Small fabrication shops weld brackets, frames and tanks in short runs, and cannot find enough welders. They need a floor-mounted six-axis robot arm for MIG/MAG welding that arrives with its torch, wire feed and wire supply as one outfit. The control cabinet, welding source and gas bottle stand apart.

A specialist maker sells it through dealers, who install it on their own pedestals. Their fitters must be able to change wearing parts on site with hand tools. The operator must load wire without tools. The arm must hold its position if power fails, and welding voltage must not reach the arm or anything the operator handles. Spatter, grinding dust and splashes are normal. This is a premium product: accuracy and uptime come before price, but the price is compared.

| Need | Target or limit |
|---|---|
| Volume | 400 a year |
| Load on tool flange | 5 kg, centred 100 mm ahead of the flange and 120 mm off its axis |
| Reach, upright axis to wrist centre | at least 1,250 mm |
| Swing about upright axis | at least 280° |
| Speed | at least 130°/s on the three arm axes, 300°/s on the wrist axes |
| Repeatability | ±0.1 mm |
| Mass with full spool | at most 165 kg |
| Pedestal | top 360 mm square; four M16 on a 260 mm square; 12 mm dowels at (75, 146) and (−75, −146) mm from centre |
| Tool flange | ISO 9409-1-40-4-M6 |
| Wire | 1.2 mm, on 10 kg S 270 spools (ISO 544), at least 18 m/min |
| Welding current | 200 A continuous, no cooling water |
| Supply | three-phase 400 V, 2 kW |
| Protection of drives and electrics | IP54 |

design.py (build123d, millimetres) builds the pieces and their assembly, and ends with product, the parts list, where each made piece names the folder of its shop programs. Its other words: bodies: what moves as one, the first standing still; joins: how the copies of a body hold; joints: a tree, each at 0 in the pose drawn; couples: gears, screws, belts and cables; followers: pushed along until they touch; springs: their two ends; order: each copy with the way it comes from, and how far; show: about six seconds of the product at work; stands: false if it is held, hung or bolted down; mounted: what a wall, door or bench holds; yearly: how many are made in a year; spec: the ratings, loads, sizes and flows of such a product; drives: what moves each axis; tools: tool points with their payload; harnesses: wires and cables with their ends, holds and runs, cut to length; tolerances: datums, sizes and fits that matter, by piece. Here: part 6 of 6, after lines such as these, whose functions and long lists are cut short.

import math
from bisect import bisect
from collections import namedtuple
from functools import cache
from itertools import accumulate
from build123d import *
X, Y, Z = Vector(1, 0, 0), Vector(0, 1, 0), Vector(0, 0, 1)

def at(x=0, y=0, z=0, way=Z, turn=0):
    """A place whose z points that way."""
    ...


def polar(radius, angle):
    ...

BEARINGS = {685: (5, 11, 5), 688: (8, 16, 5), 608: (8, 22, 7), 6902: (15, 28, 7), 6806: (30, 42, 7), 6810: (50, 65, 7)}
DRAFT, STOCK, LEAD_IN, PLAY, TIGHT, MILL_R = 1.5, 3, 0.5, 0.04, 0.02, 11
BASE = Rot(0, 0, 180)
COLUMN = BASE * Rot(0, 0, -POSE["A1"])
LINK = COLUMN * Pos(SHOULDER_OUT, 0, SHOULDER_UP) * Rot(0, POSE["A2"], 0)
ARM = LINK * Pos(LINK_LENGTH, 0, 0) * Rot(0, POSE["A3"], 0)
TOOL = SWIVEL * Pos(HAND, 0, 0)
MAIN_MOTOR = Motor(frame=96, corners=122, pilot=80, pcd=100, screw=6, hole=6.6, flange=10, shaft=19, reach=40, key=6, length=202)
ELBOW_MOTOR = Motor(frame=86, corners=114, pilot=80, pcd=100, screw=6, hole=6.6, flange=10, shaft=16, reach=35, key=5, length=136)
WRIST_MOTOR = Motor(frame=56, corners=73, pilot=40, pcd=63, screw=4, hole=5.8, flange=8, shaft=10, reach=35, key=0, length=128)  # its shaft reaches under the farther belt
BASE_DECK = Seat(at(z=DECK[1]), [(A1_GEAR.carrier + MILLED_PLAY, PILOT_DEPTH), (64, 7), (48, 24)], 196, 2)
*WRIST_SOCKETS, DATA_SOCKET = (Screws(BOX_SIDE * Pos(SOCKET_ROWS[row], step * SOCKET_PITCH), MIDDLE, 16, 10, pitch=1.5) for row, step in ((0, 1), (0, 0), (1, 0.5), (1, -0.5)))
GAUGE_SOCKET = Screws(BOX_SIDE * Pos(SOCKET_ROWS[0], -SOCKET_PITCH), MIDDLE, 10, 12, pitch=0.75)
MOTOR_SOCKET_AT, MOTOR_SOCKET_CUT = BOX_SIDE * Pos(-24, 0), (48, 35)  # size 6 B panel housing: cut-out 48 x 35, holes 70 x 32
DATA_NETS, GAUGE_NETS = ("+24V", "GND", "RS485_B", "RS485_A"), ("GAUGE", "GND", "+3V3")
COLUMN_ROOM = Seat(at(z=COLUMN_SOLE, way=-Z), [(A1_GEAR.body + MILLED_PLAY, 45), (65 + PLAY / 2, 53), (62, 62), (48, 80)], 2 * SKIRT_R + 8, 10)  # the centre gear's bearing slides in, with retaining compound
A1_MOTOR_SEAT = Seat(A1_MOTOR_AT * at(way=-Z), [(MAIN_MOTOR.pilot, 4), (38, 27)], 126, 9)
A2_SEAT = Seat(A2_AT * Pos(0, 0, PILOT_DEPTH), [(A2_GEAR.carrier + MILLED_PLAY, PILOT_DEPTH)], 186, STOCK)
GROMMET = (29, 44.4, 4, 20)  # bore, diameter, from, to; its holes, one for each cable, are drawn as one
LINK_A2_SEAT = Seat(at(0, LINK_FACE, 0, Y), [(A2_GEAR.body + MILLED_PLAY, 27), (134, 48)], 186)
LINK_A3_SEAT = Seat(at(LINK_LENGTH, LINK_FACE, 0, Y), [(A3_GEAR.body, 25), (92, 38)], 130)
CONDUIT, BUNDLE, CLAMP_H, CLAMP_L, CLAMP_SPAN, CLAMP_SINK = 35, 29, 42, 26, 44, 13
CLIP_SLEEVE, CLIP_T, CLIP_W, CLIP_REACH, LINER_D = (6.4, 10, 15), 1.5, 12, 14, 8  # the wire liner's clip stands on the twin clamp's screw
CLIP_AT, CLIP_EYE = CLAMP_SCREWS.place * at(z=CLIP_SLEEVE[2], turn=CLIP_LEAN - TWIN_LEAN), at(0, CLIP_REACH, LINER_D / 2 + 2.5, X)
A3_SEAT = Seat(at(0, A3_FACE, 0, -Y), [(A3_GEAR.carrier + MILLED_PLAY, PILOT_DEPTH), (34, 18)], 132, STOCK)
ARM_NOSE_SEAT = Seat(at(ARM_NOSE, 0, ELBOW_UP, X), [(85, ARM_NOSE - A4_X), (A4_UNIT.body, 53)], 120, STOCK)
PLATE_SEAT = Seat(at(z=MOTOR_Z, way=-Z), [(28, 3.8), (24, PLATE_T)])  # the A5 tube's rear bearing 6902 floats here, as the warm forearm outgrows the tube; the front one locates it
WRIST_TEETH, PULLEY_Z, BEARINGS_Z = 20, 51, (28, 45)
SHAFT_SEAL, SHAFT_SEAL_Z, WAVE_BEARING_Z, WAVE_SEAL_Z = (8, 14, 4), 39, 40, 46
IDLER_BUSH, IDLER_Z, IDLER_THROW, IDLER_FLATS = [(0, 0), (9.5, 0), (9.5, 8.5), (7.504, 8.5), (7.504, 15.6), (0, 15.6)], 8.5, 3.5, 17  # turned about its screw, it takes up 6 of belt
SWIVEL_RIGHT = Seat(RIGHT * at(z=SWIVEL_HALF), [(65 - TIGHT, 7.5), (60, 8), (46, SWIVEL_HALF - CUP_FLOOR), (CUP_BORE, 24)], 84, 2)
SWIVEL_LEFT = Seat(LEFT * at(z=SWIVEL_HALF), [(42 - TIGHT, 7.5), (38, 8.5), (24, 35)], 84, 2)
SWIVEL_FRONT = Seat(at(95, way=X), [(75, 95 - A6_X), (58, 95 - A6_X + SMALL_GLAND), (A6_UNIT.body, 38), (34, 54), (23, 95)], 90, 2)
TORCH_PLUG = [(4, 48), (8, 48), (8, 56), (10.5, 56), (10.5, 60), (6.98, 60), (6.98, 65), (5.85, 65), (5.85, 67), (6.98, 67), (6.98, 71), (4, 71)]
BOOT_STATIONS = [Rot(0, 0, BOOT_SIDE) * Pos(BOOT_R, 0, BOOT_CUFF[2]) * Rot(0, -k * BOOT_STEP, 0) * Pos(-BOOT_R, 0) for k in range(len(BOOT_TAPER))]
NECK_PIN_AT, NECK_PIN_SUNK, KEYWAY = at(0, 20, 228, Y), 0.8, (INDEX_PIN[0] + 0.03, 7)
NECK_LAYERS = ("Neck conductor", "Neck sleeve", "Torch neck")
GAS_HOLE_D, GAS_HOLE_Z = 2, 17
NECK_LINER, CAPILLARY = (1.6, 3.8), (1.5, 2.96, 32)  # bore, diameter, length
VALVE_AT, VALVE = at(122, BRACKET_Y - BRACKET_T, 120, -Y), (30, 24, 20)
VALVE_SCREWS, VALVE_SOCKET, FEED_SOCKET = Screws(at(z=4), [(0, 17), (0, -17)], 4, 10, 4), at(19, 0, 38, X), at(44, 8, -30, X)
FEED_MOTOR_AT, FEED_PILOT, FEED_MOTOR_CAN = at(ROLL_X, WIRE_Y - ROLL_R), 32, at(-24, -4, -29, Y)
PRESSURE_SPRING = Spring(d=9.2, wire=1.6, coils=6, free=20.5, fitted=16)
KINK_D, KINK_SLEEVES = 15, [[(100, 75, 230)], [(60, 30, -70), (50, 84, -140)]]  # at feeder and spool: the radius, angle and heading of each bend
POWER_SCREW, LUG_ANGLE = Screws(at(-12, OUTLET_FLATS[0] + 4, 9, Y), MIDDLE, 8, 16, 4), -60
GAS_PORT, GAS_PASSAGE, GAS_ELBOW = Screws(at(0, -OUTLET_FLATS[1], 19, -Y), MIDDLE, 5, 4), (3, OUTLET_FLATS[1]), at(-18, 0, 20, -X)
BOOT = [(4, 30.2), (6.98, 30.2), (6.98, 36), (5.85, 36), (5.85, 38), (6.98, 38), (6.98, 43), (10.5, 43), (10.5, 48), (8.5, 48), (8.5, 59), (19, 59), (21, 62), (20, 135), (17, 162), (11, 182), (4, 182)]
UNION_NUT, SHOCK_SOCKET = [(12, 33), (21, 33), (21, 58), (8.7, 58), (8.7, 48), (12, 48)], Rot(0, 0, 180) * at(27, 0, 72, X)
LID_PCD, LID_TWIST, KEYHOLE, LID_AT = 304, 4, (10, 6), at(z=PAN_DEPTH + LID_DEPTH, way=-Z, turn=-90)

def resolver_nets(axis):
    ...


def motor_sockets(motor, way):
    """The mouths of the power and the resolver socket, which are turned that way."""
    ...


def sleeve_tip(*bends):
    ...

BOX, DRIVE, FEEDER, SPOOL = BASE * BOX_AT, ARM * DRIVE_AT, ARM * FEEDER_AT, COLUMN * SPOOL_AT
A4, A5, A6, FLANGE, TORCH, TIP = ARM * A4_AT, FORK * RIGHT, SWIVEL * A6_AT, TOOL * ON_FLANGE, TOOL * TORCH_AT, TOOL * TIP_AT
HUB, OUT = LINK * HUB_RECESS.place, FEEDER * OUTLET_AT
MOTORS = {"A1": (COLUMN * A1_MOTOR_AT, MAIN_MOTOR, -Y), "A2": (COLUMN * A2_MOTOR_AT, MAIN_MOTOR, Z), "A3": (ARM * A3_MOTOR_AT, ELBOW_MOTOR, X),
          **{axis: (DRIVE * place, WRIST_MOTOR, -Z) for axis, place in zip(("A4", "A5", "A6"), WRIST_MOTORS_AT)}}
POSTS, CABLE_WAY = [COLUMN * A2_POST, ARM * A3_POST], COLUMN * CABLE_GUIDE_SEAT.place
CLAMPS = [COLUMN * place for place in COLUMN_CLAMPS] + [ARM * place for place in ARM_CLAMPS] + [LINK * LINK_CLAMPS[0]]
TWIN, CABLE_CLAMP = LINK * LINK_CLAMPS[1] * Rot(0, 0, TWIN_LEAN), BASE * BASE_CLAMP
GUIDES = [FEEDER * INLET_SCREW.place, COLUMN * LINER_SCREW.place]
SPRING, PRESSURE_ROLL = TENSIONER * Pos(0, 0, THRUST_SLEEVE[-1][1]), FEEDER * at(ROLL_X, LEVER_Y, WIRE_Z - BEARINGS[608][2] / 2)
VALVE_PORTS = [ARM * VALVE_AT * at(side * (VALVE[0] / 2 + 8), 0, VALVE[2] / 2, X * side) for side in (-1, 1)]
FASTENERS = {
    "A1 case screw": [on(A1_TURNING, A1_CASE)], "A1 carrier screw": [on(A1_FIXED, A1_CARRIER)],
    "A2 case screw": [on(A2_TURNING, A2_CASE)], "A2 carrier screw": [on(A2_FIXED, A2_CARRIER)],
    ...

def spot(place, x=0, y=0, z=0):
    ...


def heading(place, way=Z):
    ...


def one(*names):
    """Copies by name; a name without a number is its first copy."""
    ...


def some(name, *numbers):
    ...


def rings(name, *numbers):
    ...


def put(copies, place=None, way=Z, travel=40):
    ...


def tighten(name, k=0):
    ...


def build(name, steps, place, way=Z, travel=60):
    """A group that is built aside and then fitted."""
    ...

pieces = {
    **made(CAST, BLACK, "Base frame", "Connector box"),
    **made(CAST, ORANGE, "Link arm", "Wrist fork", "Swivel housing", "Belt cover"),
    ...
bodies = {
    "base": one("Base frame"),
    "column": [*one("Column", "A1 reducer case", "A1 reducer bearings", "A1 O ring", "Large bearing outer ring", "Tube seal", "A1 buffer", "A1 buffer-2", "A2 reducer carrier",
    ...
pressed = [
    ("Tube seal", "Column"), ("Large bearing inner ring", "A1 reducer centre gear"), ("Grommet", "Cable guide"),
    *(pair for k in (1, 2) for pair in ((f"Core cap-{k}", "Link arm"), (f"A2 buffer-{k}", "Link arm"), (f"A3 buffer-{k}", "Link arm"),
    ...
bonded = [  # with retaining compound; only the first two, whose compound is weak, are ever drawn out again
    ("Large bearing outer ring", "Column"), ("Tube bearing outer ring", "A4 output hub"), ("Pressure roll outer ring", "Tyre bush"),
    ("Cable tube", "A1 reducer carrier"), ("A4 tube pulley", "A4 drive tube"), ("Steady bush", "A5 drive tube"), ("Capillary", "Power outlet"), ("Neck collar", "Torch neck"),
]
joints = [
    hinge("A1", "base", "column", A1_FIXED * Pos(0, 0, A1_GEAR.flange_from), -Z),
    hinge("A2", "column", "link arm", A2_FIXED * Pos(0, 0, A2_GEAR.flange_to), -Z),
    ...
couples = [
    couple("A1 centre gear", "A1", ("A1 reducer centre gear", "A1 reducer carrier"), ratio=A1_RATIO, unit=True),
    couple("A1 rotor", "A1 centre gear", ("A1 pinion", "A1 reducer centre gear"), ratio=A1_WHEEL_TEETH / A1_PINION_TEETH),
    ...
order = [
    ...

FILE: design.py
    *build("feeder", [put(one("Feeder housing")), put(some("Door insert", 1, 2) + some("Outlet insert", 1, 2), FEEDER, Z, 50),
                      *build("feed drive", [put(one("Feed motor", "Feed motor shaft")), *build("feed roll", [put(one("Roll hub")), put(one("Roll bush"), FEEDER), put(one("Feed roll"), FEEDER)], FEEDER),
                                            tighten("Roll set screw")], FEEDER, -Z), put(one("Drive plate"), FEEDER, Z, 50), tighten("Feed motor screw"),
                      *build("pressure lever", [put(one("Pressure lever")),
                                                *build("pressure roll", [put(one("Pressure tyre")), put(one("Tyre bush"), FEEDER), put(rings("Pressure roll", 1), FEEDER)], FEEDER, Y),
                                                put(some("Roll shim", 1, 2), FEEDER, Y), put(one("Pressure roll pin"), FEEDER)], FEEDER), put(one("Pivot screw"), FEEDER, Z, 50),
                      {"group": "tensioner", "steps": [put(one("Eye bolt")), put(one("Thrust sleeve"), SPRING, Z, 70), put(one("Pressure spring"), SPRING), put(one("Pressure knob"), SPRING)]},
                      {"put": ["@tensioner"], "path": [heading(FEEDER, Y), heading(FEEDER, -X * 12), heading(FEEDER, Y * 80)]},
                      {"put": one("Eye spacer"), "path": [heading(FEEDER, -X * 14), heading(FEEDER, Z * 40)]},
                      put(one("Eye pivot"), FEEDER, Z, 50), put(one("Wire guide"), GUIDES[0]), put(one("Feeder sleeve"), GUIDES[0], Z, 15), tighten("Guide set screw"),
                      *build("outlet", [put(one("Power outlet")), put(one("Capillary"), OUT, -Z)], FEEDER), tighten("Outlet screw"),
                      put(one("Gas fitting"), OUT * GAS_PORT.place), tighten("Power screw")], FEEDER, Y),
    tighten("Feeder screw"), put(some("Feeder nut", 1, 2), FEEDER, -Z, 10), put(one("Gas valve"), ARM, -Y), tighten("Valve screw"),
    put(some("Conduit clamp", 3, 4), ARM, -Y), tighten("Short clamp screw"), tighten("Short clamp screw", 1),
    *(put(one(name), FEEDER, Z, 15) for name in ("Feeder door", "Door washer", "Door pivot", "Door screw")),
    *build("liner", [put(one("Cable liner")), put(one("Liner O ring"), OUT, -Z)], OUT, Z, 70),
    *build("feeder plug", [put(one("Torch cable plug", "Torch cable nut")), put(one("Plug O ring"), OUT, -Z)], OUT, Z, 130),
    *build("spool holder", [put(one("Spool plate")), put(["Wire guide-2"], GUIDES[1]), put(one("Guide nut"), GUIDES[1], -Z), put(one("Spool sleeve"), GUIDES[1], Z, 15), tighten("Guide set screw", 1),
                            *build("spool shell", [put(one("Spool shell")), put(some("Lid stud", 1, 2, 3), SPOOL), put(some("Lid nut", 1, 2, 3), SPOOL, -Z),
                                                   put(one("Lid press nut"), SPOOL, -Z), put(one("Lid screw"), SPOOL)], SPOOL, Z, 80),
                            put(one("Spool spindle"), SPOOL), put(one("Spindle nut"), SPOOL, -Z),
                            put(one("Spindle guard"), SPOOL, -Z), tighten("Guard screw")], SPOOL), tighten("Spool plate screw"),

    put(one("Spool hub"), SPOOL, Z, 120), tighten("Spool drive screw"), put(one("Brake shim"), SPOOL), put(one("Brake washer"), SPOOL), put(one("Spindle washer"), SPOOL), tighten("Spindle screw"),
    put(one("Wire spool"), SPOOL, Z, 120), put(one("Spool retainer"), SPOOL),
    {**put(one("Spool lid"), SPOOL, Z, 90), "turn": {"at": spot(SPOOL), "axis": heading(SPOOL), "angle": LID_TWIST}},
    put(one("Flange dowel"), FLANGE), put(one("Torch adapter"), FLANGE),
    *build("torch mount", [put(one("Torch arm")), put(["Flange dowel-2"], FLANGE, -Z), put(one("Torch holder"), FLANGE), tighten("Holder screw"), tighten("Holder foot screw"),
                           put(one("Torch clamp"), TOOL, -Y), tighten("Torch clamp screw"), put(one("Index pin"), TORCH)], FLANGE),
    put(some("Insulating bush", 1, 2, 3, 4), FLANGE), put(some("Torch arm washer", 1, 2, 3, 4), FLANGE), tighten("Torch arm screw"),
    *build("torch", [put(one("Shock sensor", "Shock sensor core")), put(one("Neck holder"), TORCH), put(["Index pin-2"], TORCH * NECK_PIN_AT), tighten("Neck holder screw"),
                     *build("neck", [put(one(*NECK_LAYERS)),  # they come from the bender as one
                                     *(put(one(name), TORCH, -Z, 60) for name in ("Neck collar", "Thrust ring", "Neck plug", "Neck O ring"))], TORCH, Z, 60),
                     {"put": one("Neck nut"), "along": "Torch neck-1"},
                     *build("nozzle seat", [put(one("Insulator")), put(one("Nozzle seat"), TIP)], TIP), put(one("Tip holder"), TIP),
                     {"put": one("Neck liner"), "in_place": "threaded"}, put(one("Contact tip"), TIP)], TORCH, Z, 170), tighten("Pinch screw"),
    *build("torch plug", [put(one("Torch end plug", "Torch end nut")), put(["Plug O ring-2"], TORCH)], TORCH, -Z), put(one("Torch cable boot"), TORCH, -Z, 115),
    put(one("Sole O ring"), BASE, -Z), put(one("Sole cover"), BASE, -Z), tighten("Sole screw"),
]


def fit(place, z, d, size):
    return {"at": spot(place, z=z), "d": d, "size": size}


def register(seat, step=0, size="H7"):
    mouth = seat.steps[step - 1][1] if step else 0
    return fit(seat.place, -mouth - 2, seat.steps[step][0], size)


TIGHT_BORE, JOURNAL, MILLED_BORE = "JS6", [-0.01, 0.01], "JS9"  # the seats of bearing rings and the large registers, about their sizes as drawn
fits = {
    "Base frame": [register(BASE_DECK, size=MILLED_BORE)],
    "Column": [register(COLUMN_ROOM, size=MILLED_BORE), register(COLUMN_ROOM, 1, TIGHT_BORE), register(A2_SEAT, size=MILLED_BORE),
               *({"at": spot(seat.place, r), "place": 0.1} for seat, r in ((COLUMN_ROOM, 110), (A1_MOTOR_SEAT, 45)))],
    "Link arm": [register(LINK_A2_SEAT, size=MILLED_BORE), register(LINK_A3_SEAT)],
    "Forearm": [register(A3_SEAT, size=MILLED_BORE), register(ARM_NOSE_SEAT, 1)],
    "Swivel housing": [register(SWIVEL_RIGHT, size=TIGHT_BORE), register(SWIVEL_LEFT, size=TIGHT_BORE), register(SWIVEL_FRONT, 2)],
    "Motor plate": [register(PLATE_SEAT)],
    "A4 output hub": [fit(at(), 13, BEARINGS[6902][1] - TIGHT / 2, TIGHT_BORE)],
    "A5 bearing cap": [fit(at(), WAVE_BEARING_Z + 2, BEARINGS[688][1] - TIGHT / 2, TIGHT_BORE)],
    "Bearing cartridge": [fit(at(), z + 2, BEARINGS[688][1] - TIGHT / 2, TIGHT_BORE) for z in BEARINGS_Z],
    "Trunnion": [*(fit(at(), z + 2, BEARINGS[688][1] - TIGHT / 2, TIGHT_BORE) for z in BEARINGS_Z), fit(at(), 27, BEARINGS[6806][0] - TIGHT / 2, JOURNAL)],
    "A5 gear carrier": [fit(at(), 27, BEARINGS[6810][0] - TIGHT / 2, JOURNAL)],
    "Idler bush": [fit(at(), IDLER_Z + 3, 2 * IDLER_BUSH[3][0], [-0.007, 0.004])],  # 15 k6, which alone holds the bearing on
    "Tool flange": [fit(at(), -3, 25, "H7")],
}


# Rails, all from the cabinet or the welding source, which stand apart:
#   400 V servo drives, one an axis, each in its own motor cable: A1 and A2 3.5 A (9 A peak) and A3 1.8 A through the motor socket, A4 to A6 0.9 A through a wrist socket each
#   24 V brake outputs, through the same sockets and cables: 0.7 A for A1 and A2, 0.5 A for A3, 0.3 A for A4 to A6; the stop circuit cuts drives and brakes in the cabinet
#   24 V 0.3 A through the data socket to the converter board, fused there, which feeds six resolvers with 4 V and reads them, the winding sensors (J1 to J6) and the zero gauge (J8)
#   protective earth through each of these sockets' leading contact, which takes its motor cables' earth cores and screens; the screens' other ends are clamped in the motor plugs
#   bonding from the M8 earth bolt, with 10 mm2 across each of A1 to A3: base, column, link arm, forearm
#   welding current 200 A without end (260 A at 60%), shielding gas, 24 V 4 A for the feed motor, 24 V 0.2 A for the gas valve and the shock sensor's loop, all in the supply hose
MOTOR_AMPS = {MAIN_MOTOR: (3.5, 0.7), ELBOW_MOTOR: (1.8, 0.5), WRIST_MOTOR: (0.9, 0.3)}  # phase and brake
HOUSINGS = dict(zip(MOTORS, one("A1 motor housing", "A2 motor housing", "A3 motor housing") + some("Wrist motor housing", 1, 2, 3)))
WELD_AMPS, WRIST_AXES = 200, ("A4", "A5", "A6")
POWER_PINS = ("1", "2", "3", "PE", "4", "5")  # of the M12 power sockets and the M17 motor plugs: three phases, earth on the leading contact, and the brake
DATA_PINS, GAUGE_PINS = (1, 2, 3, 4), (4, 3, 1)  # an M8 socket of three pins (IEC 61076-2-104) has its signal on 4, 0 V on 3 and its supply on 1
CORE_COLOURS = ("white", "brown", "green", "yellow", "grey", "pink", "blue", "red", "black")


def end(copy, by, place, way=Z, **words):
    return {"on": copy, "by": by, "at": spot(place), "out": heading(place, way), **words}


def earthed(k, way, name="Earth screw"):
    screw = FASTENERS[name][k - 1]
    place = screw.place * Pos(0, 0, -screw.grip)
    return end(f"{name}-{k}", "ring M5", place, way, row=heading(place))


def held(copy, place, side=0):
    return {"by": copy, "at": spot(place, 0, side * CLAMP_SPAN / 2, CLAMP_H / 2), "along": heading(place, X)}


def breakout(place):
    return {"at": spot(place), "along": heading(place)}


def led(link, *points):
    return [spot(link, *point) for point in points]


def motor_cables(axis):
    phase, brake = MOTOR_AMPS[MOTORS[axis][1]]
    shared = [f"PE{axis[1]}" if pin == "PE" else str(k) for k, pin in enumerate(POWER_PINS, 6 * list(MOTORS).index(axis) + 1)]
    socket, pins = (f"{axis} socket", POWER_PINS) if axis in WRIST_AXES else ("motors", shared)
    cores = [(f"U_{axis}", "black", phase), (f"V_{axis}", "brown", phase), (f"W_{axis}", "grey", phase), ("PE", "green-yellow", 0), (f"BRAKE_{axis}", "red", brake), ("BRAKE_0V", "blue", brake)]
    return [{"kind": "6x0.75 screened robot cable", "d": 8, "from": socket, "to": f"{axis} power",
             "cores": [[net, start, finish, colour, amps] for start, finish, (net, colour, amps) in zip(pins, POWER_PINS, cores)], "screen": ["PE", "shell"]},
            {"kind": "9x0.14 screened robot cable, twisted pairs", "d": 5, "from": f"{axis} board", "to": f"{axis} resolver",
             "cores": [[net, str(pin), str(pin), colour, 0.04] for pin, (net, colour) in enumerate(zip(resolver_nets(axis), CORE_COLOURS), 1)]}]  # the last is the screen's drain wire


FROM_LID = [360, *led(BASE, (-120, -20, 100), (-75, 40, 105), (-20, 88, 95)), "base"]  # the lid comes 120 off the box with all its plugs in
robot_harness = {
    "name": "Robot",
    "after": "Torch cable boot-1",
    "ends": {"motors": end("Connector box-1", "heavy-duty 20", BOX * MOTOR_SOCKET_AT * Pos(0, 0, -12), -Z, drawn="Motor socket-1", fitted_in_place=True),
             **{f"{axis} socket": end("Connector box-1", "M12 power 6", BOX * socket.place * Pos(0, 0, -socket.length), -Z, drawn=f"Wrist socket-{k}", fitted_in_place=True, keyed="axis number on a sleeve")
                for k, (axis, socket) in enumerate(zip(WRIST_AXES, WRIST_SOCKETS), 1)},
             "earth": earthed(1, Vector(0.3, -0.95)), "base bond": earthed(3, Vector(0.9, 0.4)), "column in": earthed(4, -X), "column out": earthed(5, Vector(0.8, 0.6)),
             "link in": earthed(6, Vector(0.8, -0.6)), "link out": earthed(7, Vector(0.8, 0.6)), "arm bond": earthed(8, -X),
             **{f"{axis} board": {"board": "Converter board-1", "ref": f"J{k}", "keyed": "axis number on a sleeve", "after": "Converter board-1"} for k, axis in enumerate(MOTORS, 1)},
             **{f"{axis} {use}": end(HOUSINGS[axis], plug, place * mouth, keyed="by length and axis number")
                for axis, (place, motor, way) in MOTORS.items() for (use, plug), mouth in zip((("power", "M17 6"), ("resolver", "M17 9")), motor_sockets(motor, way))}},
    "holds": {"base": held("Cable clamp-1", CABLE_CLAMP), "grommet": {"by": "Grommet-1", **breakout(CABLE_WAY * Pos(0, 0, sum(GROMMET[2:]) / 2))},
              "column": breakout(COLUMN * at(z=353)), "ear": held("Conduit clamp-1", CLAMPS[0]),
              "low": held("Conduit clamp-5", CLAMPS[4]), "high": held("Twin clamp-1", TWIN, -1), "arm": held("Conduit clamp-3", CLAMPS[2]),
              "tail": breakout(ARM * at(-270, -70, 100, -X))},
    "runs": [{"via": ["motors", 330, *led(BASE, (-150, 10, 95), (-100, 10, 88), (-60, 55, 88), (-20, 88, 88)), "base"], "cover": "ties"},
             *([f"{axis} socket", 360, *led(BASE, (-152, 5, 142), (-110, 10, 120), (-60, 55, 112), (-20, 88, 100)), "base"] for axis in WRIST_AXES),
             *([f"{axis} board", *FROM_LID] for axis in MOTORS),
             ["earth", 175, *led(BASE, (-50, 62, 130), (-10, 85, 100)), "base"],
             # A1 winds and unwinds a loop in the base, which spreads its twist over the whole run
             ["base", 700, *led(BASE, (80, -15, 75), (45, -70, 55), (-20, -80, 35), (-70, -35, 25), (-60, 25, 30), (-15, 35, 60), (0, 0, 140), (0, 0, 220)), "grommet", 50, "column"],
             *(["column", length, *led(COLUMN, (10, -30, 430)), f"A1 {use}"] for use, length in (("power", 230), ("resolver", 160))),
             *(["column", length, *led(COLUMN, (25, -10, 425), (85, 15, 425)), f"A2 {use}"] for use, length in (("power", 245), ("resolver", 240))),
             {"via": ["column", 420, *led(COLUMN, (8, 35, 425), (45, 95, 410), (85, 122, 330)), "ear",
                      565, *led(COLUMN, (156, -40, 278), (160, -160, 290), (178, -212, 400)), "low", 368, *led(LINK, (310, -203, -22), (420, -198, -38)), "high",
                      475, *led(ARM, (45, -190, 20), (75, -150, 100), (25, -105, 126)), "arm"], "cover": "conduit 29"},
             *(["arm", 470, *led(ARM, (-150, -85, 90), (-200, -50, -5), (-205, 70, -10)), f"A3 {use}"] for use in ("power", "resolver")),
             ["base bond", 135, "base"], ["column", 240, *led(COLUMN, (-10, -30, 405), (-55, -70, 345)), "column in"], ["column", 250, *led(COLUMN, (10, 30, 400), (65, 85, 335)), "column out"],
             *({"via": ["low", 170, *led(CLAMPS[4], (60, 8 * side, 26), (82, 42 * side, 16)), name], "cover": "shrink"} for name, side in (("link in", -1), ("link out", 1))),
             ["arm", 175, *led(ARM, (-140, -85, 140)), "arm bond"],
             {"via": ["arm", 225, "tail"], "cover": "braid"},
             # the wrist motors' cables turn back to their plugs on five times their diameter
             ["tail", 295, *led(ARM, (-328, -77, 118), (-378, -56, 58), (-334, -37, -1)), "A4 power"],
             ["tail", 280, *led(ARM, (-325, -72, 102), (-372, -27, 58), (-335, 18, 15)), "A5 power"],
             ["tail", 395, *led(ARM, (-385, -92, 72), (-458, -56, 116), (-410, -22, 157)), "A6 power"],
             *(["tail", length, f"{axis} resolver"] for axis, length in zip(WRIST_AXES, (205, 250, 225)))],
    "wires": [["PE", "motors.PE", "earth.1", "1.5 mm2 green-yellow"],
              *(["PE", f"{start}.1", f"{finish}.1", "10 mm2 green-yellow flex"] for start, finish in (("base bond", "column in"), ("column out", "link in"), ("link out", "arm bond")))],
    "cables": [cable for axis in MOTORS for cable in motor_cables(axis)],
}
socket_leads = [{
    "name": f"{name} lead",
    "after": f"{name} socket-1",
    "ends": {"board": {"board": "Converter board-1", "ref": ref}, "socket": end(f"{name} socket-1", "solder", BOX * socket.place * Pos(0, 0, -socket.length), -Z, row=heading(BOX, Y), pitch=2.5)},
    "runs": [{"via": ["board", 170, "socket"], "cover": "twisted"}],
    "wires": [[net, f"board.{k}", f"socket.{pin}", f"AWG26 {colour}", 0.3] for k, (net, pin, colour) in enumerate(zip(nets, pins, CORE_COLOURS), 1)],
} for name, ref, nets, pins, socket in (("Data", "J7", DATA_NETS, DATA_PINS, DATA_SOCKET), ("Gauge", "J8", GAUGE_NETS, GAUGE_PINS, GAUGE_SOCKET))]
lid_bond = {
    "name": "Lid earth lead",
    "after": "Torch cable boot-1",
    "ends": {"base": earthed(2, Y), "lid": earthed(1, -Y, "Lid earth screw")},
    "runs": [["base", 290, *led(BASE, (-90, -55, 125), (-130, -40, 125)), "lid"]],
    "wires": [["PE", "base.1", "lid.1", "1.5 mm2 green-yellow flex"]],
}
supply_hose = {
    "name": "Welding supply",
    "after": "Short clamp screw-4",
    "ends": {"source": {"by": "open", "at": spot(BASE, 315, -125, 20), "out": heading(BASE, Vector(-0.35, -0.83, 0.43))},
             "current": end("Power screw-1", "ring M8", OUT * POWER_SCREW.place * Pos(0, 0, -POWER_SCREW.grip), Vector(polar(1, LUG_ANGLE - 90)), row=heading(OUT, Y)),
             "gas": end("Gas valve-1", "fitting", VALVE_PORTS[0]), "valve": end("Gas valve-1", "M8 3", ARM * VALVE_AT * VALVE_SOCKET),
             "feed": end("Feed motor-1", "M12 8", FEEDER * FEED_MOTOR_AT * FEED_SOCKET), "shock": end("Torch cable plug-1", "M8 4", OUT * SHOCK_SOCKET)},
    "holds": {"ear": held("Conduit clamp-2", CLAMPS[1]), "high": held("Twin clamp-1", TWIN, 1), "arm": held("Conduit clamp-4", CLAMPS[3])},
    "runs": [{"via": ["source", 1220, *led(COLUMN, (-320, -250, 35), (-520, -165, 110), (-470, -105, 280), (-200, -150, 305)), "ear", 725, *led(COLUMN, (115, -200, 302), (130, -228, 420)),
                      *led(LINK, (170, -224, 58), (310, -208, 38)), "high", 595, *led(ARM, (-95, -205, 0), (-105, -180, 85), (-25, -140, 120), (85, -102, 90)), "arm"], "cover": "conduit 26"},
             ["arm", 255, *led(ARM, (235, -90, 115), (170, -75, 160)), "current"], ["arm", 270, *led(ARM, (212, -90, 120), (170, -92, 160), (85, -90, 160)), "gas"],
             ["arm", 180, *led(ARM, (225, -95, 115), (195, -95, 165)), "shock"],
             ["arm", 140, *led(ARM, (225, -105, 110)), "valve"], ["arm", 315, *led(ARM, (250, -75, 140), (220, -10, 185)), "feed"]],
    "wires": [["WELD", "source.1", "current.1", "50 mm2 black silicone", WELD_AMPS]],
    "cables": [{"kind": "PU hose 6x4", "d": 6, "from": "source", "to": "gas"},
               {"kind": "2x0.25 robot cable", "d": 4, "from": "source", "to": "valve", "cores": [["GAS", "2", "1", "brown", 0.2], ["GAS_0V", "3", "3", "blue", 0.2]]},
               {"kind": "2x0.25 robot cable", "d": 4, "from": "source", "to": "shock", "cores": [["SHOCK_A", "12", "1", "brown", 0.05], ["SHOCK_B", "13", "2", "blue", 0.05]]},
               {"kind": "8x0.34 screened robot cable", "d": 7.2, "from": "source", "to": "feed",
                "cores": [[net, str(pin + 3), str(pin), colour, 2 if pin < 5 else 0.05]
                          for pin, (net, colour) in enumerate(zip(("FEED_A", "FEED_A", "FEED_B", "FEED_B", "ENC_24V", "ENC_0V", "ENC_A", "ENC_B"), CORE_COLOURS), 1)]}],
}
torch_cable = {
    "name": "Torch cable",
    "ends": {"feeder": end("Power outlet-1", "mould", OUT * Pos(0, 0, BOOT[-1][1]), drawn="Torch cable plug-1"),
             "torch": end("Shock sensor core-1", "mould", TORCH * BOOT_STATIONS[-1], -Z, drawn="Torch cable boot-1")},
    "runs": [{"via": ["feeder", 620, *led(ARM, (325, -45, 205), (355, -90, 110), (430, -140, 65), (520, -160, 125), (595, -135, 200)), "torch"], "cover": "sleeve"}],
    "wires": [["WELD", "feeder.1", "torch.1", "50 mm2 black silicone", WELD_AMPS]],
    "cables": [{"kind": "PU hose 6x4", "d": 6, "from": "feeder", "to": "torch"},  # for the gas
               {"kind": "wire liner, steel spiral hose 3.8x1.6", "d": NECK_LINER[1], "from": "feeder", "to": "torch"},
               {"kind": "2x0.25 robot cable", "d": 4, "from": "feeder", "to": "torch", "cores": [["SHOCK_A", "2", "2", "brown", 0.05], ["SHOCK_B", "3", "3", "blue", 0.05]]}],
}
gas_link = {
    "name": "Gas link",
    "after": "Valve screw-1",
    "ends": {"valve": end("Gas valve-1", "fitting", VALVE_PORTS[1]), "outlet": end("Gas fitting-1", "fitting", OUT * GAS_PORT.place * GAS_ELBOW)},
    "runs": [["valve", 185, *led(ARM, (168, -72, 150), (135, -25, 176)), "outlet"]],
    "cables": [{"kind": "PU hose 4x2.5", "d": 4, "from": "valve", "to": "outlet"}],
}
wire_liner = {  # it leads the welding wire from the spool to the feeder; its loop behind the link arm pays out over all of A2's travel; the wire is left out
    "name": "Wire liner",
    "ends": {name: end(f"Wire guide-{k + 1}", "mould", GUIDES[k] * sleeve_tip(*KINK_SLEEVES[k]), drawn=f"{name.title()} sleeve-1") for k, name in enumerate(("feeder", "spool"))},
    "holds": {"clip": {"by": "Liner clip-1", **breakout(TWIN * CLIP_AT * CLIP_EYE)}},
    "runs": [{"via": ["spool", 1265, *led(COLUMN, (-450, 70, 780), (-405, -90, 680), (-240, -190, 635), (-45, -225, 660), (120, -226, 780)), "clip"], "cover": "blue sleeve"},
             {"via": ["clip", 390, *led(ARM, (-10, -240, 0), (-100, -190, 85)), "feeder"], "cover": "sleeve"}],
    "cables": [{"kind": "wire liner, PA hose 7x4", "d": LINER_D - 1, "from": "spool", "to": "feeder"}],
}
harnesses = [robot_harness, *socket_leads, lid_bond, gas_link, supply_hose, torch_cable, wire_liner]
product = {
    "name": "Six-axis arc welding robot",
    "yearly": 400,
    "pieces": pieces,
    "bodies": bodies,
    "joins": [*([*one(*pair), "press"] for pair in pressed), *([*one(*pair), "glue"] for pair in bonded),
              ["Shock sensor-1", "Torch clamp-1", "clamp"], ["Nozzle seat-1", "Insulator-1", "snap"]],
    "joints": joints,
    "couples": couples,
    "followers": [{"joint": "thrust sleeve", "between": one("Thrust sleeve", "Pressure lever"), "toward": -1}],
    "springs": [{"copy": "Pressure spring-1", "from": ["thrust sleeve", spot(SPRING)], "to": ["tensioner", spot(SPRING, z=PRESSURE_SPRING.fitted)]}],
    "drives": [
        {"joint": "A1", "by": ["Main motor stator-1", "Main motor rotor-1"], "rated": 490, "peak": 900, "speed": 154, "brake": True},
        {"joint": "A2", "by": ["Main motor stator-2", "Main motor rotor-2"], "rated": 500, "peak": 1200, "speed": 154, "brake": True},
        {"joint": "A3", "by": ["A3 motor stator-1", "A3 motor rotor-1"], "rated": 165, "peak": 400, "speed": 228, "brake": True},
        {"joint": "A4", "by": ["Wrist motor stator-1", "Wrist motor rotor-1"], "rated": 22, "peak": 43, "speed": 343, "brake": True},
        {"joint": "A5", "by": ["Wrist motor stator-2", "Wrist motor rotor-2"], "rated": 22, "peak": 43, "speed": 384, "brake": True, "with": "A4"},
        {"joint": "A6", "by": ["Wrist motor stator-3", "Wrist motor rotor-3"], "rated": 7.8, "peak": 23, "speed": 450, "brake": True, "with": "A4"},  # and with A5
        {"joint": "wire feed", "by": ["Feed motor-1", "Feed motor shaft-1"], "rated": 2.2, "peak": 5, "speed": 1320},
    ],
    "tools": [{"on": "Tool flange-1", "at": spot(TOOL), "payload_kg": 5}],
    "harnesses": harnesses,
    "order": order,
    "tolerances": {**{name: {"general": "ISO 2768-mK", "features": features} for name, features in fits.items()}, "together": [["Forearm", "Motor plate"]]},
    "show": [
        {"move": {"A1": 25, "A2": 22, "A3": 8, "A4": 20, "A5": 35, "A6": -25}, "seconds": 1.5},
        {"move": {"A1": 0, "A2": 14, "A3": 20, "A4": 0, "A5": 30, "A6": 0, "wire feed": 500, "spool": 60}, "seconds": 1.2, "steady": True},
        {"move": {"A1": -25, "A2": 22, "A3": 8, "A4": -20, "A5": 35, "A6": 25, "wire feed": 1000, "spool": 120}, "seconds": 1.2, "steady": True},
        {"move": {"A1": -22, "A2": 38, "A3": -18, "A4": -35, "A5": 50, "A6": 60, "wire feed": 1440, "spool": 173}, "seconds": 1.1, "steady": True},
        {"move": {"A1": 10, "A2": -10, "A3": -70, "A4": 0, "A5": 0, "A6": 0}, "seconds": 1.2},
        {"move": {"A1": 0, "A2": 0, "A3": 0}, "seconds": 0.8},
    ],
    "stands": False,
    "mounted": ["Base frame-1"],
    "spec": {"grams": 147000, "volts": 400, "watts": 2000, "ip": 54,  # 127 kg of robot, and an estimated 20 kg of feeder, torch and full spool
             "flows": [{"of": "shielding gas", "bar": 1, "in": spot(OUT * GAS_PORT.place * GAS_ELBOW, z=-2), "out": spot(OUT, 3, 0, BOOT[-1][1] - 2), "bore": 2},
                       {"of": "shielding gas", "bar": 1, "in": spot(TORCH, 3, 0, TORCH_PLUG[0][1] + 2), "out": spot(TIP, 7, 0, GAS_HOLE_Z), "bore": 1}]},
}
